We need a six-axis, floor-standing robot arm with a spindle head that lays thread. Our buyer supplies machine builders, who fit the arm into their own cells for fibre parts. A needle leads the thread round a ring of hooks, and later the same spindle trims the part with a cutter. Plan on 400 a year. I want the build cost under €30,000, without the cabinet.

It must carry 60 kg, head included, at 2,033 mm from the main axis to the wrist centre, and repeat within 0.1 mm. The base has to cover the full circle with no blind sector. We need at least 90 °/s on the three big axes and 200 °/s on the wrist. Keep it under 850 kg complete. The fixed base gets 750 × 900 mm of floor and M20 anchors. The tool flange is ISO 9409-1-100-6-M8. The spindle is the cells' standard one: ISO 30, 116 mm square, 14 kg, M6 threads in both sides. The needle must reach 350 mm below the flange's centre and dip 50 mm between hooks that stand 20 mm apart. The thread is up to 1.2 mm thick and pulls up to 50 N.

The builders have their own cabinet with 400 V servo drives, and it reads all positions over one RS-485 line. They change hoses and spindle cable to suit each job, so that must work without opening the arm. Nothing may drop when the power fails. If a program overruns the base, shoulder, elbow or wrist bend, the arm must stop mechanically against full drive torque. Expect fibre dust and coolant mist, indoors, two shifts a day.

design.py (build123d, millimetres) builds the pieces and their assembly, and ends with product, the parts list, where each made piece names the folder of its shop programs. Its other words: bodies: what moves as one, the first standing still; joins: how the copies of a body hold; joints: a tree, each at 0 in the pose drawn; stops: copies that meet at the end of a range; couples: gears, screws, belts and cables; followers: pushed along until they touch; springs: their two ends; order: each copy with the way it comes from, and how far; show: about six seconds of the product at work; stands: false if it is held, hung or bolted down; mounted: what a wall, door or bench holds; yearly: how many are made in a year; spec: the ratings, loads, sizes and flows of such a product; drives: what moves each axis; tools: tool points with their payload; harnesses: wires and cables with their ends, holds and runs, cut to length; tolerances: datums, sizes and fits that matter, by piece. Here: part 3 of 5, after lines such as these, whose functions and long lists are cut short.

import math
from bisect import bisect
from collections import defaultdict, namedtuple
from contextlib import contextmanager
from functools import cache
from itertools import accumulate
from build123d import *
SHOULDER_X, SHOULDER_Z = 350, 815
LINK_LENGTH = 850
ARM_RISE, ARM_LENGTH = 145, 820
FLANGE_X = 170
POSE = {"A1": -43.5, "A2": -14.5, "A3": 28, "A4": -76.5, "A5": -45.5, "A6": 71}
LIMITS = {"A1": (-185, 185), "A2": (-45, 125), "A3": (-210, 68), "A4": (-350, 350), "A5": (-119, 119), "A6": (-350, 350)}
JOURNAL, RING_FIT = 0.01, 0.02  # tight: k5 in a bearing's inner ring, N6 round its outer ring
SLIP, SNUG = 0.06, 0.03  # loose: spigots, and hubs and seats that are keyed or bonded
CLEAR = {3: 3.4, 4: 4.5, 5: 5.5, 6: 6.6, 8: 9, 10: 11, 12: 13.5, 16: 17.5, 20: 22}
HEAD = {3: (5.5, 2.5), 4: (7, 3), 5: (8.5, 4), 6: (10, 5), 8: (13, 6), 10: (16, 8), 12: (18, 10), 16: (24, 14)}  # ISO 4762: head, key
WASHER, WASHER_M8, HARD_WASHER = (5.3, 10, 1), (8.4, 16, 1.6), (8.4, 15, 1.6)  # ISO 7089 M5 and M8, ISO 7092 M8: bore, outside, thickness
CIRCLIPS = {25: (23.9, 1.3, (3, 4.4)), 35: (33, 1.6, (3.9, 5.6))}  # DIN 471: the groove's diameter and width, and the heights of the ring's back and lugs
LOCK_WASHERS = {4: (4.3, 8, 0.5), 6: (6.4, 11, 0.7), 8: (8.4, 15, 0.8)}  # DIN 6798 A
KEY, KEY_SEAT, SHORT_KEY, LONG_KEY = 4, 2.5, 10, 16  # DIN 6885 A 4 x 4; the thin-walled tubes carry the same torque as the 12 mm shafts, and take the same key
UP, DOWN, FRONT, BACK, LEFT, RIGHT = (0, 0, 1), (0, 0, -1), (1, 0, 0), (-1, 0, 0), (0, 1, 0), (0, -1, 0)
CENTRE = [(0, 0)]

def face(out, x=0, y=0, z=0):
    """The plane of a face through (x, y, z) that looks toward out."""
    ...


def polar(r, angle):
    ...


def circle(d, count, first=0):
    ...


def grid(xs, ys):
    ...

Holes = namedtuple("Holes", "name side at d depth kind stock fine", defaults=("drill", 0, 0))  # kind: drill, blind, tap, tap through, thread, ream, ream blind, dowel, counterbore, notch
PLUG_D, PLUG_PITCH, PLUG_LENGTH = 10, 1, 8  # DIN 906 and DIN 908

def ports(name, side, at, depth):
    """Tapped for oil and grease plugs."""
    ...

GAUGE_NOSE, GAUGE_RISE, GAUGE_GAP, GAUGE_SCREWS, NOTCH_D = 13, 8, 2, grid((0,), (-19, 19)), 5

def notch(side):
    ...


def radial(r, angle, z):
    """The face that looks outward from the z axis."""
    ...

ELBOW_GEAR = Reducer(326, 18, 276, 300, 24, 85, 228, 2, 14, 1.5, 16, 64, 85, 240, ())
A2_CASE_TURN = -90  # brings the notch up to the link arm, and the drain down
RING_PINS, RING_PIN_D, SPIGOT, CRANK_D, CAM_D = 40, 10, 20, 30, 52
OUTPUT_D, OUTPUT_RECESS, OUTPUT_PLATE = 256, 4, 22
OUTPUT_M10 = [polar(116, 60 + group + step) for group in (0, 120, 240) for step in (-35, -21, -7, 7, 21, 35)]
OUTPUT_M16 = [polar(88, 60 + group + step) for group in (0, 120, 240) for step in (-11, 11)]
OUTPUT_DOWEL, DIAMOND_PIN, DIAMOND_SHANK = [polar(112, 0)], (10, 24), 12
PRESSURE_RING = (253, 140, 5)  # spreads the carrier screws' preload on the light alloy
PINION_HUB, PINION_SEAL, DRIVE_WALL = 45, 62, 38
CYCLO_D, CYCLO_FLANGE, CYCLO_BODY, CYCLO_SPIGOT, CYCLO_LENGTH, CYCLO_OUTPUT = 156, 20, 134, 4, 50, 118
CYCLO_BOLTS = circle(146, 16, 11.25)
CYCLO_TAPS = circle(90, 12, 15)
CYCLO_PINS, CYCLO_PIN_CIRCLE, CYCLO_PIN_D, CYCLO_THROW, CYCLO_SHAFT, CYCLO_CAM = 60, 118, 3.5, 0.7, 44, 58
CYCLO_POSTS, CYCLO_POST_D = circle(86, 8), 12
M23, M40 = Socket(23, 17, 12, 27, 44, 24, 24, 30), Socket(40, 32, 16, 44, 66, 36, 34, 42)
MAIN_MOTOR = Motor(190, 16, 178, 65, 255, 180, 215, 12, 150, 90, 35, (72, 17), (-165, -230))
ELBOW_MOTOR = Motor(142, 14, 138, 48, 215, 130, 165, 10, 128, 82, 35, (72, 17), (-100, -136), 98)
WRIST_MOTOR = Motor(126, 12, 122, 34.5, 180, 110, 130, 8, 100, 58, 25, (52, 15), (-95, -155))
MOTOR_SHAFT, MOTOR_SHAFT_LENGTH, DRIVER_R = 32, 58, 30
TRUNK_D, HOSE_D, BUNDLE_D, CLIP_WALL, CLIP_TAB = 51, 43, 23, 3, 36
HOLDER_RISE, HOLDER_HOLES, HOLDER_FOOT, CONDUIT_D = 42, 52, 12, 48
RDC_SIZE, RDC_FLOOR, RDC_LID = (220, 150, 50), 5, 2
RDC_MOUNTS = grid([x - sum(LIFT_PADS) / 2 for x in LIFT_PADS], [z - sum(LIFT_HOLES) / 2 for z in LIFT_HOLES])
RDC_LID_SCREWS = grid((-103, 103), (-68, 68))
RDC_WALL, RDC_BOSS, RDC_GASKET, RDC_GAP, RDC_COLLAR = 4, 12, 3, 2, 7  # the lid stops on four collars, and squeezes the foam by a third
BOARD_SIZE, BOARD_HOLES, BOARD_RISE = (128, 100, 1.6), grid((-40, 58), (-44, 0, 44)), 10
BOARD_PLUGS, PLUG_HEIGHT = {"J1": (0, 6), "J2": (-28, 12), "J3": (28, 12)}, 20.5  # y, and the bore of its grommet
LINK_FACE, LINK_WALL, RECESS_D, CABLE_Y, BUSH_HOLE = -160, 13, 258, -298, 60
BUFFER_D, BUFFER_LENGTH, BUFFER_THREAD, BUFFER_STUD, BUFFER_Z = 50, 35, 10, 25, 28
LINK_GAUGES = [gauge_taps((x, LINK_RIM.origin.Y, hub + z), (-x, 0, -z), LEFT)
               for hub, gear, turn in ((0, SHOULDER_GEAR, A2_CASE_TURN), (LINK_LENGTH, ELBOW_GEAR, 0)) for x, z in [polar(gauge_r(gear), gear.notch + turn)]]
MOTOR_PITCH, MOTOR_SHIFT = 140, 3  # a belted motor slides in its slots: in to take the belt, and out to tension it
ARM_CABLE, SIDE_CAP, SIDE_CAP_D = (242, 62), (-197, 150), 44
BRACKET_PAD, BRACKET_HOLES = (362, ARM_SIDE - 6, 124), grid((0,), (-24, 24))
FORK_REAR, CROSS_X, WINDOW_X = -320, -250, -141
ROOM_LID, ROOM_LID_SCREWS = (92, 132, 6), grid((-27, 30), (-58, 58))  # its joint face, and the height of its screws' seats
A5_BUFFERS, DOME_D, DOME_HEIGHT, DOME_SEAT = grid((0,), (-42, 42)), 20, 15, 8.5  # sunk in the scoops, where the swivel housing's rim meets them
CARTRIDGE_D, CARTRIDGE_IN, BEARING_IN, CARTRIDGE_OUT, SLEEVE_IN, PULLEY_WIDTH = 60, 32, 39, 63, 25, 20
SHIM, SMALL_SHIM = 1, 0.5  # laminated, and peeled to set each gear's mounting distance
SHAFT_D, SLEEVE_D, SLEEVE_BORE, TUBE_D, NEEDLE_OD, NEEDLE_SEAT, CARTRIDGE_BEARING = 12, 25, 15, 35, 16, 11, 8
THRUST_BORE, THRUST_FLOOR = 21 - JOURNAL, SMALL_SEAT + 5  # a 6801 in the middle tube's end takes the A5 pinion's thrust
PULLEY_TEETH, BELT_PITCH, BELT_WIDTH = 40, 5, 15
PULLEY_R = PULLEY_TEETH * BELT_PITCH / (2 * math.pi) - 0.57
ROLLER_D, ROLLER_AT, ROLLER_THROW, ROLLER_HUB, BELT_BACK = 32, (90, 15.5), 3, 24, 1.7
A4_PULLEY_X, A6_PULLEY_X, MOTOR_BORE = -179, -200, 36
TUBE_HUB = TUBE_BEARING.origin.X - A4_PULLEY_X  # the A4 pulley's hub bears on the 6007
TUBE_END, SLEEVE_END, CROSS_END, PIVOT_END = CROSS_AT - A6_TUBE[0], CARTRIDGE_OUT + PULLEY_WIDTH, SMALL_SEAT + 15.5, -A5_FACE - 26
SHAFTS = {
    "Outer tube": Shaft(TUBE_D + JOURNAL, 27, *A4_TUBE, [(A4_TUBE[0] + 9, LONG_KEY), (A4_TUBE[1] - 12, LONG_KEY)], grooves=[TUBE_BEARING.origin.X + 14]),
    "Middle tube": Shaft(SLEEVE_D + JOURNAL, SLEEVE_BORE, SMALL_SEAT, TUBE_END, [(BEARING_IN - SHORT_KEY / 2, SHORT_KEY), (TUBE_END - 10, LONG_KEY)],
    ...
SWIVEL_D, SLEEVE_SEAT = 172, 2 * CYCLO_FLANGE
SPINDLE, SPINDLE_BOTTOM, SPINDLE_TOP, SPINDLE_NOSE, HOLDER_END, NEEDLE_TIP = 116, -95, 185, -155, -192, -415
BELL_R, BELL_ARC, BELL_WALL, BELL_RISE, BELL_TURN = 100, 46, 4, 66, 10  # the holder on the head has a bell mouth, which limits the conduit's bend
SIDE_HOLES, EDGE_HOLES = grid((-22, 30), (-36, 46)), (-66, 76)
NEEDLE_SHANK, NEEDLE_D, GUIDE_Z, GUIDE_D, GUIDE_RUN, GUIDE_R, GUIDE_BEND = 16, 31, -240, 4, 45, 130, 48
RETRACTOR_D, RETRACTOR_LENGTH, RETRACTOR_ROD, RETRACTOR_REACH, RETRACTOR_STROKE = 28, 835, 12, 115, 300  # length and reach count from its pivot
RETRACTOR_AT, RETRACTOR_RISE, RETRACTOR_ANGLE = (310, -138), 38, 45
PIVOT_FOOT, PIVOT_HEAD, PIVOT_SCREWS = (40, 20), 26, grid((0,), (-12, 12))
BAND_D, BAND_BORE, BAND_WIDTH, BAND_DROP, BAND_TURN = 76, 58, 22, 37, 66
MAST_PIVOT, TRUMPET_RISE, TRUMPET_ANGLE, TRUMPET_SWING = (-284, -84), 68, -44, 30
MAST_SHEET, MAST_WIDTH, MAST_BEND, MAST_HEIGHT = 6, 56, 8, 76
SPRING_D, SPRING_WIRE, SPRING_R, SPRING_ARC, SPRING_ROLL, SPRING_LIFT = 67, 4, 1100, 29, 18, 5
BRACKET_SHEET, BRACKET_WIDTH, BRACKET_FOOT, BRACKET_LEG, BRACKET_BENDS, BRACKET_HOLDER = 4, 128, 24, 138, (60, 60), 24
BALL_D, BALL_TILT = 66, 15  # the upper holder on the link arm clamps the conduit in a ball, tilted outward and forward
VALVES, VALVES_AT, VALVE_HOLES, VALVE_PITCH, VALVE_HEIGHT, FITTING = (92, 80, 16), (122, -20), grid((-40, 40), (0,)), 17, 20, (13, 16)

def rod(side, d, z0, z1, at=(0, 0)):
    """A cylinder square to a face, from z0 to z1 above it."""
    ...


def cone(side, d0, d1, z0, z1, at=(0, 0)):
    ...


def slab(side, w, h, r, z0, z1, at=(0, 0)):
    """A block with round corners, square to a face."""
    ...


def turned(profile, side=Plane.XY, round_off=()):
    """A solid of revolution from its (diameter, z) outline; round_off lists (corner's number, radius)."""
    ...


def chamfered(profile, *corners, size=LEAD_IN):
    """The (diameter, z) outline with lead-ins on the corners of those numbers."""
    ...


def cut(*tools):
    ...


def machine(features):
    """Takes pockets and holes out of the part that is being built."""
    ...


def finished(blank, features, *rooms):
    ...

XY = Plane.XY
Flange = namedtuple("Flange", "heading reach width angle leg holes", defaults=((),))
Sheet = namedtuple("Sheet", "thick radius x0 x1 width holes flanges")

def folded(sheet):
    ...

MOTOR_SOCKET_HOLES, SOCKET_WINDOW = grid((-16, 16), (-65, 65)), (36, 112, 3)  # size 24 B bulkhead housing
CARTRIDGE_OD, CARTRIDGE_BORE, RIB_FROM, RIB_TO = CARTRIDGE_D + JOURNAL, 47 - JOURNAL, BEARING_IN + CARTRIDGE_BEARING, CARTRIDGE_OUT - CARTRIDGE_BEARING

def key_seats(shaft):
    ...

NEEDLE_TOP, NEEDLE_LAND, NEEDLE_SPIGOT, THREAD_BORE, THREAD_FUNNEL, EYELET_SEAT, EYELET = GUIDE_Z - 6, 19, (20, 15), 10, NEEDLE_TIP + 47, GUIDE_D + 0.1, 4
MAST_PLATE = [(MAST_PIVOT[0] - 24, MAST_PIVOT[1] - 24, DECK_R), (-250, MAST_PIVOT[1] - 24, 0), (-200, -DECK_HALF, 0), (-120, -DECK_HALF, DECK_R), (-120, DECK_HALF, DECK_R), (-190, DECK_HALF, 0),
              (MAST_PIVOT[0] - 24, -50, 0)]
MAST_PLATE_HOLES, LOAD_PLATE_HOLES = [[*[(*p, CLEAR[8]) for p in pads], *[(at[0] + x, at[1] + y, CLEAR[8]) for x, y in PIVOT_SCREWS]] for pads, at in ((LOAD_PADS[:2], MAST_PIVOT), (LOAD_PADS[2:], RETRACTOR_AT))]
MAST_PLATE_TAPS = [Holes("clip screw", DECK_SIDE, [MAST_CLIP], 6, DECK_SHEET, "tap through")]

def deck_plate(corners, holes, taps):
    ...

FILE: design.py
def make_mast_plate():
    return deck_plate(MAST_PLATE, MAST_PLATE_HOLES, MAST_PLATE_TAPS)


SIDE_BRACKET = Sheet(BRACKET_SHEET, 4, 0, BRACKET_LEG, BRACKET_WIDTH, [],
                     [Flange(180, 0, BRACKET_WIDTH, BRACKET_BENDS[0], BRACKET_FOOT + 16, [(BRACKET_FOOT + x, y, CLEAR[8]) for x, y in BRACKET_HOLES]),
                      Flange(0, BRACKET_LEG, BRACKET_WIDTH, BRACKET_BENDS[1], 2 * BRACKET_HOLDER, [(BRACKET_HOLDER, y, CLEAR[8]) for y in (-HOLDER_HOLES, HOLDER_HOLES)])])
MAST_HOLDER, MAST_FOOT = MAST_HEIGHT - MAST_SHEET - MAST_BEND, TRUMPET_RISE - MAST_BEND
MAST = Sheet(MAST_SHEET, MAST_BEND, -20, MAST_FOOT, MAST_WIDTH, [(*p, CLEAR[8]) for p in PIVOT_SCREWS],
             [Flange(0, MAST_FOOT, MAST_WIDTH, 90, MAST_HOLDER + 34, [(MAST_HOLDER + x, 0, CLEAR[8]) for x in (-20, 20)])])


def make_side_bracket():
    return folded(SIDE_BRACKET)


def make_mast():
    return folded(MAST)


# ---- Bought parts
def ring(outside, inside, z0, z1):
    return turned([(inside, z0), (outside, z0), (outside, z1), (inside, z1)])


def prism(points, z0, z1):
    return Solid.extrude(Face(Wire.make_polygon([(*p, z0) for p in points])), (0, 0, z1 - z0))


def hexagon(across_flats, z0, z1):
    return prism(circle(across_flats / polar(1, 30)[0], 6), z0, z1)


def shaped(solids, hollows=(), features=()):
    with BuildPart() as part:
        add(solids)
        if hollows:
            cut(*hollows)
        machine(features)
    return part.part


def keyway(bore, z0, z1, width=KEY, depth=KEY - KEY_SEAT + 0.3):
    return slab(XY, bore / 2 + depth, width, 0, z0, z1, ((bore / 2 + depth) / 2, 0))


def make_screw(d, length):
    head, key = HEAD[d]
    return shaped([turned(chamfered([(0, -length), (d, -length), (d, 0), (head, 0), (head, d), (0, d)], 1, 4, size=d / 12))], [hexagon(key, 0.45 * d, d)])


NUT = {4: (7, 3.2), 6: (10, 5.2), 8: (13, 6.8), 20: (24, 4)}  # ISO 4032, and the socket's lock nut


def make_nut(d):
    return shaped([hexagon(NUT[d][0], 0, NUT[d][1])], [rod(XY, d, 0, 10)])


def make_washer(bore, outside, thick):
    return ring(outside, bore, 0, thick)


def make_set_screw(d, length):
    return shaped([turned(chamfered([(0, -length), (d, -length), (d, 0), (0, 0)], 1, size=0.6))], [hexagon(d / 2, -0.39 * length, 0)])


def set_screw_hole(d, bore, r, angle, z):
    """Tapped through a hub's wall, from its outside at r."""
    return Holes("set screw", radial(r, angle, z), CENTRE, d, r - bore / 2 + 1, "tap through")


def make_o_ring(bore, cord):
    with BuildPart() as o_ring:
        Torus((bore + cord) / 2, cord / 2)
    return o_ring.part


# O-rings on the reducers' spigots: cord, groove's depth, width and place. They are squeezed by 17%, and fill 70% of the groove
Gland = namedtuple("Gland", "cord depth width z")
MAIN_GLAND, WRIST_GLAND = Gland(3, 2.5, 4, -7), Gland(1.5, 1.25, 2, -1.8)


def groove(gland, d):
    return ring(d, d - 2 * gland.depth, gland.z - gland.width / 2, gland.z + gland.width / 2)


def make_dowel(d, length):
    return turned(chamfered([(0, 0), (d, 0), (d, length), (0, length)], 1, 2, size=0.8))


def make_diamond_pin():
    """The head is a slip fit in the carrier, and is relieved on both sides of x, to two lands."""
    (d, length), neck = DIAMOND_PIN, DIAMOND_SHANK - 0.5
    pin = turned(chamfered([(0, 0), (d, 0), (d, neck), (d - SLIP, neck), (d - SLIP, length), (0, length)], 1, 4, size=0.8))
    return shaped([pin], [prism([(side * x, y) for x, y in ((1, -5), (6, -5), (6, 5), (1, 5), (4, 0))], neck, length) for side in (-1, 1)])


def make_key(length):
    return slab(XY, KEY, length, KEY / 2, 0, KEY)


def make_seal(shaft, bore, width):
    """Its lip and open side look toward +z, and face the oil or grease."""
    return turned([(shaft + 1, 0), (bore, 0), (bore, width), (bore - 3, width), (bore - 3, 1.5), (shaft + 3, 1.5), (shaft + 2, width - 0.5), (shaft, width - 1)])


BEARINGS = {"6001": (12, 28, 8, 17.1), "16005": (25, 47, 8, 36), "6801": (12, 21, 5, 14.9), "6905": (25, 42, 9, 30.5), "6007": (35, 62, 14, 44), "6812": (60, 78, 10, 66)}  # bore, outside, width, where the rings part


def make_bearing_ring(size, outer):
    """Without balls and seals"""
    bore, outside, width, split = BEARINGS[size]
    return ring(outside, split + 0.1, 0, width) if outer else ring(split, bore, 0, width)


def flank(module, teeth, play):
    """Half a tooth, from root to tip: (height above the pitch circle, half its angle in degrees)."""
    r = module * teeth / 2
    involute = lambda radius: math.tan(a := math.acos(min(polar(r, 20)[0] / radius, 1))) - a
    return [(h * module, math.degrees((math.pi * module / 4 - play / 2) / r + involute(r) - involute(r + h * module))) for h in (-1.25, -0.45, 0.25, 0.95)]


def spur_teeth(module, teeth, z0, z1, first=0):
    half = flank(module, teeth, 0.12)
    return prism([polar(module * teeth / 2 + h, first + k * 360 / teeth + way * a) for k in range(teeth) for way in (-1, 1) for h, a in half[::-way]], z0, z1)


def make_mitre_gear(gear):
    r, slant = gear.module * gear.teeth / 2, math.sqrt(2)
    half = [(math.tan(math.pi / 4 + math.atan(h / r / slant)), a * slant) for h, a in flank(gear.module, gear.teeth * slant, 0.08)]
    rims = [Wire.make_polygon([(*polar(z * spread, k * 360 / gear.teeth + way * a), z) for k in range(gear.teeth) for way in (-1, 1) for spread, a in half[::-way]]) for z in (r / 2, 1.15 * r)]
    toe, tooth = r - gear.width / slant, 1.2 * gear.module
    with BuildPart() as mitre:
        add(Solid.make_loft(rims, ruled=True))
        add(turned([(0, gear.front), (gear.bore + 6, gear.front), (2 * (toe - tooth), toe + tooth), (2 * (toe + tooth), toe - tooth), (2 * (r + tooth), r - tooth), (2 * (r - tooth), r + tooth), (0, r + tooth)]),
            mode=Mode.INTERSECT)
        add([rod(XY, gear.hub, r, gear.back - 0.5), rod(XY, gear.land, r, gear.back)])
        cut(rod(XY, gear.bore + SNUG, 0, gear.back), keyway(gear.bore, 0, gear.back))
    return mitre.part


def pulley_tap(bore):
    return set_screw_hole(4, bore, PULLEY_R, 90 + 180 / PULLEY_TEETH, 7)


def make_pulley(bore, flange=68):
    """HTD 5M, 40 teeth. The largest bore has a long hub, and a seat for a 6905; a motor's pulley has no flanges, so that it slides into its belt."""
    grooves = [polar(r, (k + u) * 360 / PULLEY_TEETH) for k in range(PULLEY_TEETH) for r, u in ((PULLEY_R, -0.18), (PULLEY_R, 0.18), (PULLEY_R - 2.1, 0.32), (PULLEY_R - 2.1, 0.68))]
    start, largest = -TUBE_HUB * (bore == TUBE_D), bore == TUBE_D
    return shaped([rod(XY, bore + 7 + largest, start, 1), rod(XY, flange, 1, 2), prism(grooves, 2, PULLEY_WIDTH - 1), rod(XY, flange, PULLEY_WIDTH - 1, PULLEY_WIDTH)],
                  [rod(XY, bore + SNUG, start, PULLEY_WIDTH), keyway(bore, start, PULLEY_WIDTH), *[rod(XY, 42 + SNUG, PULLEY_WIDTH - 9, PULLEY_WIDTH)] * largest], [pulley_tap(bore)])


def make_motor_belt():
    """The belt's back and cords."""
    return shaped(*[[slab(XY, MOTOR_PITCH + 2 * r, 2 * r, r, 3, 3 + BELT_WIDTH, (MOTOR_PITCH / 2, 0))] for r in (PULLEY_R + BELT_BACK, PULLEY_R)])


def make_wrist_belt():
    """Round both pulleys and under its roller."""
    near, far, roller = Vector(0, 0), Vector(-CROSS_X, 0), Vector(ROLLER_AT)
    reach = PULLEY_R + BELT_BACK + ROLLER_D / 2
    a, b = [(roller - p).normalized().rotate(Axis.Z, way * math.degrees(math.acos(reach / (roller - p).length))) for p, way in ((near, 1), (far, -1))]
    with BuildPart() as belt:
        with BuildSketch(XY.offset(3)):
            for r, mode in ((PULLEY_R + BELT_BACK, Mode.ADD), (PULLEY_R, Mode.SUBTRACT)):
                with BuildLine():
                    Line((0, -r), far + (0, -r))
                    ThreePointArc(far + (0, -r), far + (r, 0), far + b * r)
                    Line(far + b * r, roller - b * (reach - r))
                    ThreePointArc(roller - b * (reach - r), roller + (0, r - reach), roller - a * (reach - r))
                    Line(roller - a * (reach - r), a * r)
                    ThreePointArc(a * r, (-r, 0), (0, -r))
                make_face(mode=mode)
        extrude(amount=BELT_WIDTH)
    return belt.part


HUB_SEAT = 10


def make_tensioner_hub():
    """Turned about its screw by a key in the hexagon."""
    return shaped([rod(XY, ROLLER_HUB, 0, 19)], [rod(XY, CLEAR[6], 0, 19, (-ROLLER_THROW, 0)), rod(XY, 11, HUB_SEAT, 19, (-ROLLER_THROW, 0)), hexagon(5, 13, 19).moved(Pos(7, 0))])


def make_tensioner_roller():
    return ring(ROLLER_D, ROLLER_HUB + 0.1, 1, 18)


def crank_r(gear):
    return gear.module * (gear.pinion + gear.wheel) / 2


def reduction(gear):
    return 1 + RING_PINS * gear.wheel / gear.pinion


def disc_z(gear):
    """Where the two discs start, and where the carrier's output flange does."""
    return 17, 18 + gear.disc, 19 + 2 * gear.disc


def main_bearing_z(gear):
    return -2, disc_z(gear)[2] + 1


def drains(gear):
    """Just inside the output seal, which is the lowest point of A1's oil"""
    return [ports("oil drain", radial(gear.body / 2, angle, gear.length - 22), CENTRE, 22) for angle in gear.drains]


def make_reducer_case(gear):
    bore, (first, _, last) = gear.pin_circle + 18, disc_z(gear)
    shell_outline = [(bore, -SPIGOT), (gear.body - SLIP, -SPIGOT), (gear.body - SLIP, 0), (gear.flange, 0), (gear.flange, gear.thick), (gear.body, gear.thick), (gear.body, gear.length - 8),
                     (OUTPUT_D + 12, gear.length - 8), (OUTPUT_D + 12, gear.length - 21), (bore, gear.length - 21), (bore, last), (gear.pin_circle, last), (gear.pin_circle, first - 1), (bore, first - 1)]
    return shaped([turned(chamfered(shell_outline, 1, 3, 4, 6, size=1.5)), *[rod(XY, RING_PIN_D, first - 1, last, p) for p in circle(gear.pin_circle, RING_PINS)]], [groove(MAIN_GLAND, gear.body)],
                  [Holes("screws", XY.offset(gear.thick), circle(gear.bolt_circle, gear.bolts, 180 / gear.bolts), CLEAR[10], gear.thick), *drains(gear),
                   notch(radial(gear.body / 2, gear.notch, gear.length - OUTPUT_RECESS - GAUGE_RISE))])


def carrier_taps(gear):
    """All blind, so that no oil gets out: the threads in the elbow's thin flange are milled to their floor."""
    m10 = (15, "thread") if gear == ELBOW_GEAR else (20, "tap")
    return [Holes("M10", XY.offset(gear.length), OUTPUT_M10, 10, *m10), Holes("M16", XY.offset(gear.length), OUTPUT_M16, 16, 27, "tap")]


def make_reducer_carrier(gear):
    inner, (first, _, last), r = gear.pin_circle - 14, disc_z(gear), crank_r(gear)
    return shaped([rod(XY, inner, -4, first - 0.1), rod(XY, inner, last - 0.9, gear.length), rod(XY, OUTPUT_D - SLIP, gear.length - 20, gear.length), *[rod(XY, CAM_D - 6, 0, last, p) for p in circle(2 * r, 3, 60)]],
                  [ring(400, OUTPUT_D - SLIP, gear.length - 22, gear.length), *[rod(XY, CRANK_D + 0.1, -4, last + 12.1, p) for p in circle(2 * r, 3)]],
                  [*carrier_taps(gear), Holes("dowel", XY.offset(gear.length), OUTPUT_DOWEL, DIAMOND_PIN[0], 13)])


def make_main_bearing(gear):
    return ring(gear.pin_circle + 18, gear.pin_circle - 13.9, 0, 16)


def make_crank(gear):
    """Journals, and two opposed cams with their needle cages."""
    first, second, last = disc_z(gear)
    return shaped([rod(XY, CRANK_D, -17, last + 12), rod(XY, CAM_D, first, first + gear.disc, (gear.throw, 0)), rod(XY, CAM_D, second, second + gear.disc, (-gear.throw, 0))])


def make_crank_gear(gear):
    return shaped([spur_teeth(gear.module, gear.wheel, -17, -5)], [rod(XY, CRANK_D, -17, 0)])


def cycloid(pins, pin_circle, pin_d, throw, thick):
    """A disc with one lobe fewer than its ring has pins."""
    points = []
    for k in range(8 * (pins - 1)):
        t = k * 45 / (pins - 1)
        pin, normal = Vector(polar(pin_circle / 2, t)) - Vector(polar(throw, pins * t)), Vector(polar(pin_circle / 2, t)) - Vector(polar(throw * pins, pins * t))
        points.append(pin - normal.normalized() * (pin_d / 2 + 0.1))
    lobes = [Edge.make_spline((points + points[:1])[k:k + 9]) for k in range(0, len(points), 8)]
    return Solid.extrude(Face(Wire(lobes)), (0, 0, thick))


def make_cycloid_disc(gear):
    return shaped([cycloid(RING_PINS, gear.pin_circle, RING_PIN_D, gear.throw, gear.disc)], [rod(XY, CAM_D + 0.1, 0, gear.disc, p) for p in CENTRE + circle(2 * crank_r(gear), 6)])


def pinion_tap(gear):
    return set_screw_hole(6, MOTOR_SHAFT, PINION_HUB / 2, 90, 25 - gear.motor_face)


def make_input_pinion(gear):
    start = 6 - gear.motor_face
    return shaped([turned(chamfered([(0, start), (PINION_HUB, start), (PINION_HUB, -20), (0, -20)], 2, size=1.5)), spur_teeth(gear.module, gear.pinion, -20, -5)],
                  [rod(XY, MOTOR_SHAFT + SNUG, start, MOTOR_SHAFT_LENGTH - gear.motor_face), keyway(MOTOR_SHAFT, start, MOTOR_SHAFT_LENGTH - gear.motor_face, 10, 3.3)], [pinion_tap(gear)])


CYCLO_DISC_Z, CYCLO_DISC = (8, 18), 9
CYCLO_CARRIER_TAPS = [Holes("M8", XY.offset(CYCLO_LENGTH), CYCLO_TAPS, 8, 17, "tap")]


def make_wrist_reducer_case():
    case_outline = [(126, -CYCLO_SPIGOT), (CYCLO_BODY - SLIP, -CYCLO_SPIGOT), (CYCLO_BODY - SLIP, 0), (CYCLO_D, 0), (CYCLO_D, CYCLO_FLANGE), (CYCLO_BODY, CYCLO_FLANGE), (CYCLO_BODY, 42), (126, 42),
                    (126, 27.5), (CYCLO_PIN_CIRCLE, 27.5), (CYCLO_PIN_CIRCLE, 7.5), (126, 7.5)]
    return shaped([turned(chamfered(case_outline, 1, 3, 4, 6, size=0.8)), *[rod(XY, CYCLO_PIN_D, 7.5, 27.5, p) for p in circle(CYCLO_PIN_CIRCLE, CYCLO_PINS)]], [groove(WRIST_GLAND, CYCLO_BODY)],
                  [Holes("screws", XY.offset(CYCLO_FLANGE), CYCLO_BOLTS, CLEAR[5], CYCLO_FLANGE), notch(radial(CYCLO_BODY / 2, 90, 39))])


def make_wrist_reducer_carrier():
    return shaped([rod(XY, 108, -3, 7.9), rod(XY, 108, 27.1, CYCLO_LENGTH), rod(XY, CYCLO_OUTPUT - SLIP, 36, CYCLO_LENGTH), *[rod(XY, CYCLO_POST_D, 0, 28, p) for p in CYCLO_POSTS]],
                  [rod(XY, CYCLO_SHAFT + 0.08, -4, CYCLO_LENGTH)], CYCLO_CARRIER_TAPS)


def make_wrist_disc():
    return shaped([cycloid(CYCLO_PINS, CYCLO_PIN_CIRCLE, CYCLO_PIN_D, CYCLO_THROW, CYCLO_DISC)],
                  [rod(XY, CYCLO_CAM + 0.1, 0, CYCLO_DISC), *[rod(XY, CYCLO_POST_D + 2 * CYCLO_THROW + 0.1, 0, CYCLO_DISC, p) for p in CYCLO_POSTS]])


def make_eccentric_shaft(bore, start):
    """A wrist reducer's hollow input, with two opposed cams and their roller cages."""
    cams = [rod(XY, CYCLO_CAM, z, z + CYCLO_DISC, (way * CYCLO_THROW, 0)) for z, way in zip(CYCLO_DISC_Z, (1, -1))]
    return shaped([rod(XY, CYCLO_SHAFT, start, 40), *cams], [rod(XY, bore + SNUG, start, 26), rod(XY, bore - 7.5, start, 40), keyway(bore, start, 26)])


def motor_stack(motor):
    """Where stator, brake and resolver start and end."""
    return [(-round(motor.length * a), -round(motor.length * b)) for a, b in ((0.58, 0.16), (0.85, 0.74), (0.95, 0.88))]


def motor_bearing_z(motor):
    return -6 - motor.bearing[1], -round(0.7 * motor.length)


def tail_bore(motor):
    if motor.relief:
        return motor.bolt_circle - 2 * DRIVER_R - 10
    return motor.tail - 8 if motor.tail else motor.stator


def make_motor_housing(motor):
    half, front = motor.body / 2, motor_bearing_z(motor)[0]
    flutes = [slab(XY, 60, 60, 8, -motor.length, -motor.plate, p) for p in grid(*[(-motor.flute - 30, motor.flute + 30)] * 2)]
    if motor.relief:
        corner = polar(motor.bolt_circle / 2, 45)[0] + DRIVER_R
        flutes += [slab(XY, 4 * DRIVER_R, 4 * DRIVER_R, DRIVER_R, -motor.length, motor.relief - motor.length, p) for p in grid(*[(-corner, corner)] * 2)]
    sockets = [slab(face(LEFT, z=z), socket.neck + 8, socket.neck + 8, 4, half - 2, half + 6) for z, socket in zip(motor.sockets, (motor.power, M23))]
    rear, hole = motor_bearing_z(motor)[1], CLEAR[motor.screw]
    slots = [slab(XY, hole, hole + 2 * MOTOR_SHIFT * (motor == WRIST_MOTOR), hole / 2, -motor.plate, 0, p) for p in circle(motor.bolt_circle, 4, 45)]
    room = [(0, 4 - motor.length), (tail_bore(motor), 4 - motor.length), (tail_bore(motor), rear), (motor.bearing[0], rear), (motor.bearing[0], rear + motor.bearing[1]), (motor.stator, rear + motor.bearing[1]),
            (motor.stator, front), (motor.bearing[0], front), (motor.bearing[0], -6), (motor.journal + 1, -6), (motor.journal + 1, 4), (0, 4)]
    return shaped([slab(XY, motor.flange, motor.flange, 14, -motor.plate, 0), rod(XY, motor.pilot - SLIP, 0, 3.5), slab(XY, motor.body, motor.body, 8, rear - 4 if motor.tail else -motor.length, 0), *sockets,
                   rod(XY, motor.tail, -motor.length, rear) if motor.tail else cone(XY, half, half - 6, -motor.length, -motor.length - 12)],
                  [turned(room), *flutes, *slots])


def make_angle_socket(socket=M23):
    """For an M23 or M40 round plug; it swivels on the motor's side."""
    mouth = face(FRONT, socket.mouth, 0, socket.rise)
    return shaped([rod(XY, socket.neck, 6, socket.rise), rod(mouth, socket.barrel, -socket.length, 0)], [ring(socket.thread, socket.insert, -socket.depth, 0).moved(mouth.location)])


def make_stator(motor):
    z0, z1 = motor_stack(motor)[0]
    slots = [slab(Plane(Rot(0, 0, k * 30)), motor.stator / 8, motor.stator / 10, 2, z0, z1, (0.39 * motor.stator, 0)) for k in range(12)]
    return shaped([ring(motor.stator, motor.rotor + 1.6, z0, z1)], slots)


def make_motor_bearing(motor):
    return ring(motor.bearing[0], motor.journal + 0.05, 0, motor.bearing[1])


def make_brake(motor):
    return ring(tail_bore(motor), motor.journal + 12, *motor_stack(motor)[1])


def make_resolver(motor):
    z0, z1 = motor_stack(motor)[2]
    return shaped([ring(motor.journal + 34, motor.journal + 11, z0, z1), ring(tail_bore(motor), motor.journal + 20, z1 - 3, z1)])


def make_rotor(motor):
    """Shaft with magnets, brake disc and resolver rotor: keyed on the main axes, hollow on the wrist."""
    stator, brake, resolver = motor_stack(motor)
    parts = [rod(XY, motor.journal, resolver[0], 0), rod(XY, motor.rotor, *stator), rod(XY, motor.rotor, brake[0] - 3.3, brake[0] - 0.3), rod(XY, motor.journal + 10, *resolver)]
    if motor != WRIST_MOTOR:
        return shaped([*parts, rod(XY, MOTOR_SHAFT, 0, MOTOR_SHAFT_LENGTH), slab(face(FRONT, z=32), 10, 45, 5, 0, MOTOR_SHAFT / 2 + 3)])
    return shaped(parts, [rod(XY, SHAFT_D + SNUG, 4 - MOTOR_BORE, 0), keyway(SHAFT_D, 4 - MOTOR_BORE, 0)])


def make_conduit_holder(tilt=0):
    """Stands on z = 0; the conduit runs along y, or tilted in a ball."""
    way = face(LEFT, z=HOLDER_RISE)
    ball = Plane(Pos(0, 0, HOLDER_RISE) * Rot(tilt, 0, -tilt) * face(LEFT).location)
    return shaped([slab(XY, 2 * HOLDER_HOLES + 20, 40, 5, 0, HOLDER_FOOT), slab(XY, 56, 38, 0, 0, HOLDER_RISE), turned(chamfered([(0, -22), (80, -22), (80, 22), (0, 22)], 1, 2, size=3), way),
                   slab(XY, 88, 24, 3, HOLDER_RISE - 12, HOLDER_RISE + 14), *[Solid.make_sphere(BALL_D / 2, ball)] * bool(tilt)],
                  [rod(ball, CONDUIT_D, -36, 36), *[rod(XY, CLEAR[8], 0, HOLDER_FOOT, (x, 0)) for x in (-HOLDER_HOLES, HOLDER_HOLES)]])


def make_bell_holder():
    """A conduit holder whose bell opens toward +y."""
    way, bend = face(LEFT, z=BELL_RISE), (CONDUIT_D / 2 + BELL_R, 15)
    with BuildPart() as bell:
        with BuildSketch(XY.offset(BELL_RISE)):
            SlotArc(Edge.make_circle(BELL_R - BELL_WALL / 2, Plane(bend), 180 - BELL_ARC, 180), BELL_WALL)
        revolve(axis=Axis((0, 0, BELL_RISE), LEFT))
        split(bisect_by=way.offset(bend[1]))
    return shaped([slab(XY, 2 * HOLDER_HOLES + 20, 40, 5, 0, HOLDER_FOOT), slab(XY, 56, 26, 0, 0, BELL_RISE), turned(chamfered([(0, -15), (80, -15), (80, 15), (0, 15)], 1, 2, size=3), way),
                   slab(XY, 88, 20, 3, BELL_RISE - 12, BELL_RISE + 14), bell.part],
                  [rod(way, CONDUIT_D, -30, 15), *[rod(XY, CLEAR[8], 0, HOLDER_FOOT, (x, 0)) for x in (-HOLDER_HOLES, HOLDER_HOLES)]])


TRUMPET_TAPS = [Holes("M8", face(DOWN), grid((-20, 20), (0,)), 8, 14, "tap")]


def make_trumpet_holder():
    way = face(RIGHT, z=TRUMPET_RISE)
    return shaped([slab(XY, 64, 50, 5, 0, 40), turned([(0, -40), (104, -40), (104, 10), (130, 22), (130, 40), (0, 40)], way, [(1, 6), (4, 6)])],
                  [turned([(0, -40), (CONDUIT_D, -40), (CONDUIT_D, -10), (SPRING_D, -10), (SPRING_D, 5), (100, 40), (0, 40)], way)], TRUMPET_TAPS)


SPRING_END = Pos(SPRING_R, 0, 0) * Rot(0, SPRING_ARC, 0) * Pos(-SPRING_R, 0, 0)


def make_return_spring():
    with BuildPart() as spring:
        with BuildSketch():
            Circle(SPRING_D / 2)
            Circle(SPRING_D / 2 - SPRING_WIRE, mode=Mode.SUBTRACT)
        revolve(axis=Axis((SPRING_R, 0, 0), LEFT), revolution_arc=SPRING_ARC)
        extrude(spring.faces().filter_by(GeomType.PLANE), 10)
    return spring.part


def make_protector():
    return turned([(SPRING_D, -10), (90, -10), (90, 30), (CONDUIT_D, 30), (CONDUIT_D, 10), (SPRING_D, 10)], round_off=[(1, 10), (2, 14)])


FOOT_TAPS, PIVOT_HEAD_TAPS = [[Holes("M8", side, PIVOT_SCREWS, 8, 11, "tap")] for side in (face(DOWN), face(UP, z=PIVOT_HEAD))]
PIVOT_PIN, PIVOT_STOP = (14, 10), (13.5, 5)  # the pin's diameter and height, and the stop pin's radius and diameter


def pivot_pin(play=0):
    d, top = PIVOT_PIN[0] - play, PIVOT_PIN[1]
    return [(0, 0), (d, 0), (d, top - 3 + play), (d + 4, top - 3 + play), (d + 4, top - play), (0, top - play)]


def pivot_room(side, first, last):
    """The bore for the foot's pin, and the slot for its stop pin."""
    with BuildPart() as room:
        with BuildSketch(side):
            SlotArc(Edge.make_circle(PIVOT_STOP[0], start_angle=first, end_angle=last), PIVOT_STOP[1])
        extrude(amount=6)
        add(turned(pivot_pin(), side))
    return room.solids()


def make_pivot_foot():
    top = XY.offset(PIVOT_FOOT[1])
    return shaped([turned(chamfered([(0, 0), (PIVOT_FOOT[0], 0), PIVOT_FOOT, (0, PIVOT_FOOT[1])], 1, 2)), turned(pivot_pin(0.1), top), rod(top, PIVOT_STOP[1] - 0.1, 0, 5, (PIVOT_STOP[0], 0))],
                  features=FOOT_TAPS)

def make_pivot_head():
    return shaped([turned(chamfered([(0, 0), (PIVOT_FOOT[0], 0), (PIVOT_FOOT[0], PIVOT_HEAD), (0, PIVOT_HEAD)], 1, 2))],
                  pivot_room(XY, -90 - TRUMPET_ANGLE - TRUMPET_SWING, -90 - TRUMPET_ANGLE), PIVOT_HEAD_TAPS)


# The retractor's origin is where its pivot crosses its rod, and x runs along the rod.
BARREL_REAR, BARREL_SEAT, PISTON, ROD_END, BAND_SEAT = 20 - RETRACTOR_LENGTH, PIVOT_FOOT[1] - RETRACTOR_RISE, (RETRACTOR_D - 3, 20), 30, -2
COIL_D, COIL_WIRE, COIL_ENDS = 22, 2.5, (BARREL_REAR + PISTON[1], -24)  # the spring that draws the rod in: 170 coils, 900 long when free


def make_retractor_barrel():
    return shaped([turned(chamfered([(0, BARREL_REAR), (RETRACTOR_D, BARREL_REAR), (RETRACTOR_D, 24), (20, 24), (20, 32), (0, 32)], 2, 4), face(FRONT)),
                   turned(chamfered([(0, BARREL_SEAT), (PIVOT_FOOT[0] - 2, BARREL_SEAT), (PIVOT_FOOT[0] - 2, 16), (0, 16)], 1, 2))],
                  [*pivot_room(XY.offset(BARREL_SEAT), -RETRACTOR_ANGLE, 0), rod(face(FRONT), PISTON[0], BARREL_REAR, BARREL_REAR + PISTON[1] + RETRACTOR_STROKE),
                   rod(face(FRONT), COIL_D + 1, BARREL_REAR, COIL_ENDS[1]), rod(face(FRONT), RETRACTOR_ROD, BARREL_REAR, 32)])


def make_retractor_spring():
    return ring(COIL_D, COIL_D - 2 * COIL_WIRE, 0, COIL_ENDS[1] - COIL_ENDS[0])


def make_retractor_cap():
    return shaped([turned([(0, -RETRACTOR_LENGTH), (RETRACTOR_D + 3, -RETRACTOR_LENGTH), (RETRACTOR_D + 3, BARREL_REAR + 8), (RETRACTOR_D, BARREL_REAR + 8), (RETRACTOR_D, BARREL_REAR), (0, BARREL_REAR)],
                          face(FRONT), [(1, 4)])])


def make_retractor_rod():
    return shaped([rod(face(FRONT), PISTON[0] - 0.1, BARREL_REAR, BARREL_REAR + PISTON[1]), rod(face(FRONT), RETRACTOR_ROD - SLIP, BARREL_REAR, RETRACTOR_REACH - 13),
                   hexagon(17, 54, 62).moved(face(FRONT).location), turned([(0, BAND_SEAT), (ROD_END, BAND_SEAT), (ROD_END, 12), (0, 12)], face(UP, RETRACTOR_REACH), [(2, 4)]),
                   hexagon(13, 12, 19).moved(Pos(RETRACTOR_REACH, 0))])


def make_conduit_band():
    """Hangs under the rod's end; the conduit slides through it along x."""
    half = BAND_WIDTH / 2
    return shaped([turned([(BAND_BORE, -2), (BAND_BORE + 8, -half), (BAND_D, -half), (BAND_D, half), (BAND_BORE + 8, half), (BAND_BORE, 2)], face(FRONT, z=-BAND_DROP), [(0, 4), (2, 2), (3, 2), (5, 4)])],
                  [slab(XY, BAND_D, BAND_D, 0, BAND_SEAT, 10)])


def make_clip(bore):
    """Screwed down at the origin; the conduit runs along y."""
    way = face(LEFT, -CLIP_TAB, 0, bore / 2 + CLIP_WALL + 0.5)
    return shaped([rod(way, bore + 2 * CLIP_WALL, -10, 10), slab(XY, CLIP_TAB + 7, 18, 0, 0, CLIP_WALL, ((7 - CLIP_TAB) / 2, 0))], [rod(way, bore, -10, 10), rod(XY, CLEAR[6], 0, CLIP_WALL)])


def make_conduit_bush(bore):
    return ring(BUSH_HOLE + 2.5, bore, 0, 20)  # tight in a hole that is left as cast


def make_buffer():
    return turned([(0, -BUFFER_STUD), (BUFFER_THREAD, -BUFFER_STUD), (BUFFER_THREAD, 0), (BUFFER_D, 0), (BUFFER_D, BUFFER_LENGTH), (0, BUFFER_LENGTH)], round_off=[(4, 3)])


def make_dome_buffer():
    return turned([(0, -ROOM_LID[2]), (6, -ROOM_LID[2]), (6, 0), (DOME_D, 0), (DOME_D, DOME_HEIGHT), (0, DOME_HEIGHT)], round_off=[(4, DOME_D / 2 - 1)])


def make_circlip(d):
    bore, width, (back, lug) = CIRCLIPS[d]
    thick, lugs = width - 0.1, grid((-lug, lug), (0.7 - (bore + lug) / 2,))
    return shaped([rod(XY, bore + 1.6 * back, 0, thick, (0, 0.2 * back)), *[rod(XY, lug, 0, thick, p) for p in lugs]],
                  [rod(XY, bore, 0, thick), slab(XY, lug + 0.4, bore, 0, 0, thick, (0, -bore / 2)), *[rod(XY, 2, 0, thick, p) for p in lugs]])


def make_sleeve_seal():
    return turned([(SHAFT_D + 0.6, 0), (NEEDLE_OD + 0.1, 0), (NEEDLE_OD + 0.1, 3), (SHAFT_D + 1, 3), (SHAFT_D, 2.4)])


def make_end_cap():
    return turned([(CYCLO_SHAFT - 4, 0), (CYCLO_SHAFT - 0.6, 0), (CYCLO_SHAFT + 0.4, 1), (CYCLO_SHAFT + 0.4, 7), (0, 7), (0, 5), (CYCLO_SHAFT - 4, 5)])


def make_eyelet():
    return turned([(1.6, 0), (GUIDE_D, 0), (GUIDE_D, EYELET), (1.6, EYELET)], round_off=[(0, 0.9), (3, 0.9)])


def make_side_cap():
    return turned([(SIDE_CAP_D - 5, -10), (SIDE_CAP_D - 1, -10), (SIDE_CAP_D + 1.5, -8), (SIDE_CAP_D + 1.5, 0), (56, 0), (54, 4), (0, 4), (0, 1), (SIDE_CAP_D - 5, 1)])


def make_taper_plug():
    """Its thread tapers 1 in 16, and is drawn parallel"""
    return shaped([rod(XY, PLUG_D, -PLUG_LENGTH, 0)], [hexagon(5, -4, 0)])


def make_collar_plug():
    return shaped([rod(XY, PLUG_D, -PLUG_LENGTH, 0), rod(XY, 14, 0, 3)], [hexagon(5, -2, 3)])


def make_zeroing_gauge():
    guide = face(FRONT, z=GAUGE_RISE)
    return shaped([slab(XY, 2 * GAUGE_NOSE, 54, 6, 0, 4), rod(XY, 18, 0, 13), rod(guide, 9, -GAUGE_NOSE, GAUGE_NOSE)],
                  [rod(guide, 4, -GAUGE_NOSE, GAUGE_NOSE), *[rod(XY, CLEAR[5], 0, 4, p) for p in GAUGE_SCREWS]])


def make_motor_socket():
    return shaped([slab(XY, 43, 140, 4, 0, 4), slab(XY, 42, 118, 4, 0, 28), slab(XY, 34, 110, 3, -14, 0)], [slab(XY, 35, 110, 2, 14, 28), *[rod(XY, CLEAR[4], 0, 4, p) for p in MOTOR_SOCKET_HOLES]])


def make_data_socket():
    return shaped([hexagon(27, 0, 5), rod(XY, 23, 0, 24), rod(XY, 20, -10, 0)], [rod(XY, 19, 12, 24)])


RDC_TAPS = [Holes("lid", XY.offset(RDC_SIZE[2]), RDC_LID_SCREWS, 4, 10, "tap"), Holes("board", XY.offset(RDC_FLOOR + BOARD_RISE), BOARD_HOLES, 3, 8, "tap")]
RDC_ENTRIES, RDC_ENTRY_D = {ref: face(BACK, -RDC_SIZE[0] / 2, y, PLUG_HEIGHT) for ref, (y, _) in BOARD_PLUGS.items()}, 18
TIE_BRIDGE = face(RIGHT, 30, -RDC_SIZE[1] / 2, RDC_SIZE[2] / 2)


def make_converter_box():
    w, h, high = RDC_SIZE
    tub = shaped([slab(XY, w, h, 8, 0, high - RDC_GAP), slab(TIE_BRIDGE, 20, 10, 0, 0, 7)],
                 [slab(XY, w - 2 * RDC_WALL, h - 2 * RDC_WALL, 4, RDC_FLOOR, high), slab(TIE_BRIDGE, 10, 12, 0, 0, 4), *[rod(entry, RDC_ENTRY_D, -5, 0) for entry in RDC_ENTRIES.values()]])
    return shaped([tub, *[rod(XY, d, 0, top, p) for p in RDC_LID_SCREWS for d, top in ((RDC_BOSS, high - RDC_GAP), (RDC_COLLAR, high))], *[rod(XY, 7, 0, RDC_FLOOR + BOARD_RISE, p) for p in BOARD_HOLES]],
                  [rod(XY, CLEAR[6], 0, RDC_FLOOR, p) for p in RDC_MOUNTS], RDC_TAPS)


def make_converter_lid():
    return finished(slab(XY, *RDC_SIZE[:2], 8, 0, RDC_LID), [Holes("screws", XY.offset(RDC_LID), RDC_LID_SCREWS, CLEAR[4], RDC_LID)])


def make_grommet(bore):
    return turned([(bore, -7), (RDC_ENTRY_D - 1, -7), (RDC_ENTRY_D + 1.6, -4), (RDC_ENTRY_D + 0.8, -4), (RDC_ENTRY_D + 0.8, 0), (24, 0), (24, 3), (bore, 3)])


SPINDLE_TAPS = [Holes("M6", face(out, y=out[1] * SPINDLE / 2), [(x, -out[1] * z) for x, z in SIDE_HOLES], 6, 13, "tap") for out in (LEFT, RIGHT)]
TERMINAL_BOX = (32, 96, 0, 134)  # thick, wide, from, to
SPINDLE_PORTS, BOX_PORTS = [(28, -30), (30, 5)], [(SPINDLE / 2 + 16, y) for y in (-30, 0, 30)]
PORT_HEIGHT, BOX_PORT_TOP, SENSOR_CAP = 20, 215, (-36, -30)
SPINDLE_GLAND = face(LEFT, SPINDLE / 2 + 20, TERMINAL_BOX[1] / 2 + 6, 25)


def make_spindle():
    """Its shaft stands still while the needle lays thread, and is drawn in one with the housing"""
    thick, wide, low, high = TERMINAL_BOX
    return shaped([slab(XY, SPINDLE, SPINDLE, 8, SPINDLE_BOTTOM, SPINDLE_TOP - 14), slab(XY, SPINDLE - 10, SPINDLE - 10, 14, 0, SPINDLE_TOP),
                   turned([(0, SPINDLE_NOSE), (56, SPINDLE_NOSE), (70, SPINDLE_NOSE + 10), (70, SPINDLE_BOTTOM - 8), (84, SPINDLE_BOTTOM - 8), (84, 0), (0, 0)]),
                   slab(XY, thick + 4, wide, 4, low, high, (SPINDLE / 2 + thick / 2 - 2, 0)), slab(XY, 26, 84, 3, high, BOX_PORT_TOP - 30, BOX_PORTS[1]),
                   *[rod(XY, 14, SPINDLE_TOP, SPINDLE_TOP + PORT_HEIGHT, p) for p in SPINDLE_PORTS], *[rod(XY, 14, high, BOX_PORT_TOP, p) for p in BOX_PORTS], rod(SPINDLE_GLAND, 16, -7, 0),
                   rod(XY, 22, SPINDLE_TOP, SPINDLE_TOP + 14, SENSOR_CAP)],
                  [cone(XY, 31.75, 17.75, SPINDLE_NOSE, SPINDLE_NOSE + 48)], SPINDLE_TAPS)


def make_tool_holder():
    """ISO 30 taper, with a shrink-fit bore."""
    return turned([(0, HOLDER_END + 31), (NEEDLE_SHANK - 0.04, HOLDER_END + 31), (NEEDLE_SHANK - 0.04, HOLDER_END), (34, HOLDER_END), (38, SPINDLE_NOSE - 14), (42, SPINDLE_NOSE - 12), (42, SPINDLE_NOSE - 2),
                   (31.75, SPINDLE_NOSE - 2), (31.75, SPINDLE_NOSE), (17.75, SPINDLE_NOSE + 48), (0, SPINDLE_NOSE + 48)])


def make_valve_block():
    return shaped([slab(XY, *VALVES[:2], 3, 0, VALVES[2])], [rod(XY, CLEAR[5], 0, VALVES[2], p) for p in VALVE_HOLES])


def make_valve():
    return shaped([slab(XY, VALVE_PITCH - 1, 54, 1, 0, VALVE_HEIGHT, (0, 13))])


def make_valve_coil():
    return shaped([slab(XY, VALVE_PITCH - 3, 24, 2, 0, VALVE_HEIGHT + 2, (0, -26)), rod(XY, 6, 0, VALVE_HEIGHT + 4, (0, -20))])


def make_fitting():
    """Push-in, for 6 mm hose."""
    return shaped([hexagon(FITTING[0], 0, 7), turned([(0, 7), (12, 7), (12, 13), (9, 13), (9, 14.5), (12, 14.5), (12, FITTING[1]), (0, FITTING[1])])], [rod(XY, 4, 2, FITTING[1])])


# ---- Where each link stands
ON_BASE = Location()
ON_COLUMN = Rot(0, 0, POSE["A1"])
ON_LINK = ON_COLUMN * Pos(SHOULDER_X, 0, SHOULDER_Z) * Rot(0, POSE["A2"], 0)
ON_ARM = ON_LINK * Pos(0, 0, LINK_LENGTH) * Rot(0, POSE["A3"], 0)
ON_FORK = ON_ARM * Pos(ARM_LENGTH, 0, ARM_RISE) * Rot(POSE["A4"], 0, 0)
ON_SWIVEL = ON_FORK * Rot(0, POSE["A5"], 0)
ON_FLANGE = ON_SWIVEL * Pos(FLANGE_X, 0, 0) * Rot(POSE["A6"], 0, 0)
FLIP = Rot(180, 0, 0)
PULLEY_BORES = {"Motor": SHAFT_D, "Shaft": SHAFT_D, "Sleeve": SLEEVE_D, "Tube": TUBE_D}
LUG = 1  # a ring terminal's tongue

places, bodies = defaultdict(list), defaultdict(list, base=[])
joins, joints, couples, drives, order = [], [], [], [], []
benches = [order]


def on(frame, side, z=0):
    return frame * side.location * Pos(0, 0, z)


def lift(frame, z):
    return frame * Pos(0, 0, z)


def spot(frame, *point):
    return [round(v, 4) for v in (frame * Pos(*point or (0, 0, 0))).position]


def way(frame, direction=UP):
    return [round(v, 7) for v in ((frame * Pos(*direction)).position - frame.position).normalized()]


def place(piece, body, *frames):
    """Adds copies of a piece to a body, and gives their names."""
    names = [f"{piece}-{len(places[piece]) + k + 1}" for k in range(len(frames))]
    places[piece] += frames
    bodies[body] += names
    return names


def step(names, frame, travel, direction=UP):
    benches[-1].append({"put": names, "from": way(frame, direction), "travel": travel} if benches[-1] else {"put": names})


def put(piece, body, frame, travel=60, direction=UP, press=(), glue=()):
    """One copy, which comes in along a direction of its own frame, and is pressed to others, or bonded with retaining compound."""
    name, = place(piece, body, frame)
    step([name], frame, travel, direction)
    joins.extend([name, other, how] for how, others in (("press", press), ("glue", glue)) for other in others)
    return name


def screw(d, length, body, frame, points):
    """Class 10.9, tightened to torque, and only as class 8.8 where a head bears on light alloy; those up to M6, and those that bear on plastics, with thread locker."""
    names = place(f"Screw M{d}x{length}", body, *[frame * Pos(*p) for p in points])
    step(names, frame, length + 2)
    return names


def nut(d, body, frame, points):
    step(place(f"Nut M{d}", body, *[frame * Pos(*p) for p in points]), frame, 2 * d + 4)


def lock_washers(d, body, frame, points):
    """Gives the frame on top of them."""
    step(place(f"Lock washer M{d}", body, *[frame * Pos(*p) for p in points]), frame, 2 * d + 4)
    return lift(frame, LOCK_WASHERS[d][2])


def washers(piece, body, frame, points, thick=HARD_WASHER[2]):
    """Gives the frame on top of them."""
    step(place(piece, body, *[frame * Pos(*p) for p in points]), frame, 20)
    return lift(frame, thick)


def circlip(d, body, frame, shaft):
    joins.append([put(f"Circlip {d}", body, frame, 45, DOWN), shaft, "snap"])


def gauge(body, frame, taps):
    put("Zeroing gauge", body, on(frame, taps.side), 20)
    screw(5, 12 if taps.depth > 8 else 10, body, on(frame, taps.side, 4), taps.at)


def plugs(body, frame, holes):
    step(place("Taper plug", body, *[on(frame, holes.side) * Pos(*p) for p in holes.at]), on(frame, holes.side), 15)


@contextmanager
def aside(name, frame, travel, direction=UP):
    """What is put in here is built on a bench, and then comes in as one."""
    benches.append([])
    yield
    order.append({"group": name, "steps": benches.pop()})
    step([f"@{name}"], frame, travel, direction)


def hub(piece, body, frame, tap, shaft_d, length, travel=60, direction=UP):
    """A hub that slides onto its shaft, with the set screw that then holds it there."""
    with aside(f"{piece.lower()} {len(places[piece]) + 1}", frame, travel, direction):
        name = put(piece, body, frame)
        put(f"Set screw M{tap.d}x{length}", body, on(frame, tap.side, shaft_d / 2 + length - math.hypot(tap.side.origin.X, tap.side.origin.Y)), 30)
    return name


def pulley(size, body, frame, shaft, travel=60, direction=UP):
    """Keyed, and bonded so that it has no play to reverse in."""
    bore = PULLEY_BORES[size]
    name = hub(f"{size} pulley", body, frame, pulley_tap(bore), bore + JOURNAL * (bore > SHAFT_D), 8, travel, direction)
    joins.append([name, shaft, "glue"])
    return name


def sealed(axis, names, gland, d, body, frame, travel):
    """A reducer with the O-ring on its spigot."""
    with aside(f"{axis} reducer", frame, travel):
        step(names, frame, travel)
        benches[-1].append({"put": place(f"O-ring {d - 2 * gland.depth:g}x{gland.cord:g}", body, lift(frame, gland.z)), "in_place": "opened"})  # it is stretched over


def hinge(name, parent, child, frame, direction=UP, **more):
    joints.append({"name": name, "type": "hinge", "on": parent, "moves": child, "at": spot(frame), "axis": way(frame, direction), **more})


def couple(follower, driver, ratio, between, **more):
    couples.append({"follows": follower, "drive": driver, "ratio": ratio, "between": between, **more})


def travel(axis, ratio=1):
    return sorted(ratio * (limit - POSE[axis]) for limit in LIMITS[axis])


# A1, A2, A3 and A5 meet buffers about a degree beyond their limits
LINKS = ["base", "column", "link arm", "arm", "fork", "swivel", "flange"]
for k, (frame, direction) in enumerate([(ON_COLUMN, UP), (ON_LINK, LEFT), (ON_ARM, LEFT), (ON_FORK, FRONT), (ON_SWIVEL, LEFT), (ON_FLANGE, FRONT)]):
    hinge(f"A{k + 1}", LINKS[k], LINKS[k + 1], frame, direction, range=travel(f"A{k + 1}"))

motors = {}
MOTOR_TURNS = {"A1": (90, 180), "A2": (0, 180), "A3": (0, 0), "A4": (180, 180), "A5": (0, -30), "A6": (-90, -150)}  # the motor on its flange, and its sockets on the motor
SENSE = {"A1": 1, "A2": -1, "A3": 1, "A4": 1, "A5": -1, "A6": 1}  # how each carrier turns in its case as the axis turns


def turned_by(frame, axis, ratio=1):
    return frame * Rot(0, 0, ratio * SENSE[axis] * POSE[axis])


def main_reducer(axis, size, gear, frame, housing, output):
    """Case and carrier, main bearings, seal, three cranks with their gears, and two discs."""
    carrier, phase = turned_by(frame, axis), -RING_PINS * SENSE[axis] * POSE[axis]
    case, bolts = frame * Rot(0, 0, A2_CASE_TURN * (axis == "A2")), circle(gear.bolt_circle, gear.bolts, 180 / gear.bolts)
    put("Pinion seal", housing, lift(frame, -SPIGOT - 11), press=[f"{housing.capitalize()}-1"])
    names = [*place(f"{size} reducer case", housing, case), *place(f"{size} reducer carrier", output, carrier),
             *place(f"{size} main bearing", housing, *[lift(frame, z) for z in main_bearing_z(gear)]), *place(f"{size} output seal", housing, lift(frame, gear.length - 9) * FLIP)]
    for k, angle in enumerate((0, 120, 240)):
        crank, at = f"{axis} crank {k + 1}", carrier * Pos(*polar(crank_r(gear), angle)) * Rot(0, 0, phase)
        names += place(f"{size} crank", crank, at) + place(f"{size} crank gear", crank, at * Rot(0, 0, angle * (1 + gear.pinion / gear.wheel) + 180 / gear.wheel))
        hinge(crank, output, crank, at)
    for k, z in enumerate(disc_z(gear)[:2]):
        disc, at = f"{axis} disc {k + 1}", carrier * Pos(*polar(gear.throw, phase + 180 * k), z)
        names += place(f"{size} cycloid disc", disc, at * Rot(0, 0, 180 * k))
        hinge(disc, f"{axis} crank 1", disc, at * Pos(crank_r(gear), 0), range=travel(axis, SENSE[axis] * RING_PINS))
        couple(disc, axis, SENSE[axis] * RING_PINS, [names[-1], names[axis == "A2"]], unit=True)
    for crank in (f"{axis} crank {k}" for k in (1, 2, 3)):
        couple(crank, disc, -1, [bodies[crank][0], names[-1]], unit=True)
    sealed(axis, names, MAIN_GLAND, gear.body, housing, frame, 60)
    screw(10, 45 if gear == ELBOW_GEAR else 35, housing, lift(frame, gear.thick), bolts[1:-2] + bolts[-1:] if axis == "A1" else bolts)  # two of A1's come with the stop dog
    for port in drains(gear):
        plugs(housing, case, port)


def clocking_pin(axis, gear, body, frame, casting):
    """The carrier's rim centres it, so the pin that clocks it bears only along the circle."""
    put("Diamond pin", body, turned_by(frame, axis) * Pos(*OUTPUT_DOWEL[0], gear.length + DIAMOND_SHANK) * FLIP, 30, press=[casting])


def motor_unit(axis, size, motor, frame, shaft, housing):
    frame *= Rot(0, 0, MOTOR_TURNS[axis][0])
    sockets = [on(frame, face(LEFT, 0, motor.body / 2, z)) * Rot(0, 0, MOTOR_TURNS[axis][1]) for z in motor.sockets]
    names = [*place(f"{size} motor housing", housing, frame), *place(f"{size} motor stator", housing, frame), *place(f"{size} motor rotor", f"{axis} rotor", shaft),
             *place(f"{size} motor bearing", housing, *[lift(frame, z) for z in motor_bearing_z(motor)]), *place(f"{size} motor brake", housing, frame), *place(f"{size} motor resolver", housing, frame),
             *place(f"{size} motor socket" if motor.power == M23 else f"{size} motor power socket", housing, sockets[0]), *place(f"{size} motor socket", housing, sockets[1])]
    step(names, frame, 80, DOWN)
    motors[axis] = {"stator": names[1], "rotor": names[2], "sockets": list(zip(names[-2:], sockets, (motor.power, M23)))}
    return names[2]


def main_motor(axis, size, gear, frame, housing, motor_size="Main", motor=MAIN_MOTOR):
    at, shaft = lift(frame, -gear.motor_face), turned_by(frame, axis, reduction(gear))
    with aside(f"{axis} motor", frame, 450, DOWN):
        motor_unit(axis, motor_size, motor, at, lift(shaft, -gear.motor_face), housing)
        pinion = hub(f"{size} input pinion", f"{axis} rotor", shaft, pinion_tap(gear), MOTOR_SHAFT, 6, 70)
    screw(motor.screw, 30 if motor == ELBOW_MOTOR else 35, housing, lift(at, -motor.plate) * FLIP, circle(motor.bolt_circle, 4, 45))
    hinge(f"{axis} rotor", housing, f"{axis} rotor", at)
    couple(f"{axis} rotor", f"{axis} crank 1", -reduction(gear) / RING_PINS, [pinion, bodies[f"{axis} crank 1"][1]], unit=True)


def carrier_screws(axis, gear, body, frame):
    heads = lift(turned_by(frame, axis), gear.length + OUTPUT_PLATE)
    if body == "link arm":
        put("Pressure ring", body, heads, 220)
        heads = lift(heads, PRESSURE_RING[2])
    screw(10, 40, body, heads, OUTPUT_M10)
    screw(16, 50 if body == "link arm" else 45, body, heads, OUTPUT_M16)


def wrist_reducer(axis, frame, housing, output):
    """Case and carrier, eccentric shaft, main bearings, seal and two discs. The keyed shaft that drives it slides in."""
    carrier, drive = turned_by(frame, axis), f"{axis} input"
    names = [*place("Wrist reducer case", housing, frame), *place("Wrist reducer carrier", output, carrier), *place(f"{axis} eccentric shaft", drive, turned_by(frame, axis, 1 - CYCLO_PINS)),
             *place("Wrist main bearing", housing, lift(frame, 0.5), lift(frame, 27.5)), *place("Wrist output seal", housing, lift(frame, 42) * FLIP)]
    for k, z in enumerate(CYCLO_DISC_Z):
        disc, at = f"{axis} disc {k + 1}", carrier * Pos(*polar(CYCLO_THROW, 180 * k - CYCLO_PINS * SENSE[axis] * POSE[axis]), z)
        names += place("Wrist cycloid disc", disc, at * Rot(0, 0, 180 * k))
        hinge(disc, drive, disc, at)
        couple(disc, axis, SENSE[axis] * CYCLO_PINS, [names[-1], names[axis != "A5"]], unit=True)
    sealed(axis, names, WRIST_GLAND, CYCLO_BODY, housing, frame, 90)
    if axis == "A5":
        put("Reducer sleeve", housing, frame)
        screw(5, 50, housing, lift(frame, SLEEVE_SEAT), CYCLO_BOLTS)
    else:
        screw(5, 30, housing, lift(frame, CYCLO_FLANGE), CYCLO_BOLTS)
    hinge(drive, output if axis == "A5" else housing, drive, frame)
    couple(drive, disc, -1 if axis == "A5" else 1 / CYCLO_PINS - 1, [names[2], names[-1]], unit=True)


def key(shaft, number, body, frame, along=0):
    """Presses a key into the first or second seat of a shaft; in a housing, it comes along the shaft first."""
    pocket = key_seats(SHAFTS[shaft.rpartition("-")[0]])[number]
    put(f"Key 4x4x{pocket.h}", body, on(frame, pocket.side, -KEY_SEAT), 20, press=[shaft])
    if along:
        benches[-1][-1] = {"put": benches[-1][-1]["put"], "path": [[5 * v for v in way(frame, FRONT)], [along * v for v in way(frame)]]}


def bearing(size, frame, outer_body, inner_body, direction=UP, outer_on=None, inner_on=None, travel=40, seated="press"):
    outer, inner = place(f"Bearing {size} outer ring", outer_body, frame) + place(f"Bearing {size} inner ring", inner_body, frame)
    step([outer, inner], frame, travel, direction)
    joins.extend([a, b, how] for a, b, how in ((outer, outer_on, seated), (inner, inner_on, "press")) if b)
    return outer, inner


def geared(shaft, body, frame):
    key(shaft, 0, body, frame, -30)
    return put("Large mitre gear", body, frame, 30, DOWN, glue=[shaft])


def cartridge(piece, body, housing, frame, casting, travel, journal=False):
    """A large mitre gear on its sleeve or tube, in two bearings; gives shaft and gear. The shim under the collar, or under the 6812, sets the backlash."""
    with aside(f"{body} cartridge", frame, travel):
        holder = put("Bearing cartridge", housing, frame, press=[casting])
        if journal:
            bearing("6812", lift(frame, CARTRIDGE_OUT - 13), "fork", housing, DOWN, "Fork-1", holder)
        put("Laminated shim", housing, lift(frame, CARTRIDGE_OUT - 3 - 10 * journal - SHIM), 40, DOWN)
        # The second bearing is pressed by both rings at once, while a stepped nest backs up cartridge and shaft
        if piece == "Gear sleeve":
            _, near_ring = bearing("16005", lift(frame, BEARING_IN), housing, body, DOWN, holder)
            with aside(f"{body} gear", frame, 70, DOWN):  # pressed in until the gear's hub meets the bearing, whose inner ring is backed up through the empty seat
                shaft = put(piece, body, frame, press=[near_ring])
                gear = geared(shaft, body, frame)
            bearing("16005", lift(frame, RIB_TO), housing, body, UP, holder, shaft)
        else:
            _, far_ring = bearing("16005", lift(frame, RIB_TO), housing, body, UP, holder)
            with aside(piece.lower(), frame, 60):  # pressed in until its circlip meets the bearing, whose inner ring is backed up through the empty seat
                shaft = put(piece, body, frame, press=[far_ring])
                circlip(SLEEVE_D, body, lift(frame, *SHAFTS[piece].grooves), shaft)
            bearing("16005", lift(frame, BEARING_IN), housing, body, DOWN, holder, shaft)
            gear = geared(shaft, body, frame)
        if body == "A6 input":
            put("Shim ring", body, lift(frame, CARTRIDGE_OUT))
        if piece == "Gear sleeve":
            key(shaft, 1, body, frame)
        else:
            put("Steady bush", body, lift(frame, TUBE_END / 2), TUBE_END / 2 + 10, glue=[shaft])  # keeps the inner shaft from whirling
            put("Needle bearing", body, lift(frame, THRUST_FLOOR + 1), 20, DOWN, [shaft])
            put("Needle bearing", body, lift(frame, TUBE_END - NEEDLE_SEAT), 20, UP, [shaft])
    return shaft, gear


def sleeve_end(body, frame, sleeve, travel):
    """The thin shaft's needle bearing, and the lip seal that keeps the grease from the belts."""
    put("Needle bearing", body, lift(frame, SLEEVE_END - NEEDLE_SEAT - 3), travel, press=[sleeve])
    put("Sleeve seal", body, lift(frame, SLEEVE_END - 0.5) * FLIP, travel, DOWN, [sleeve])
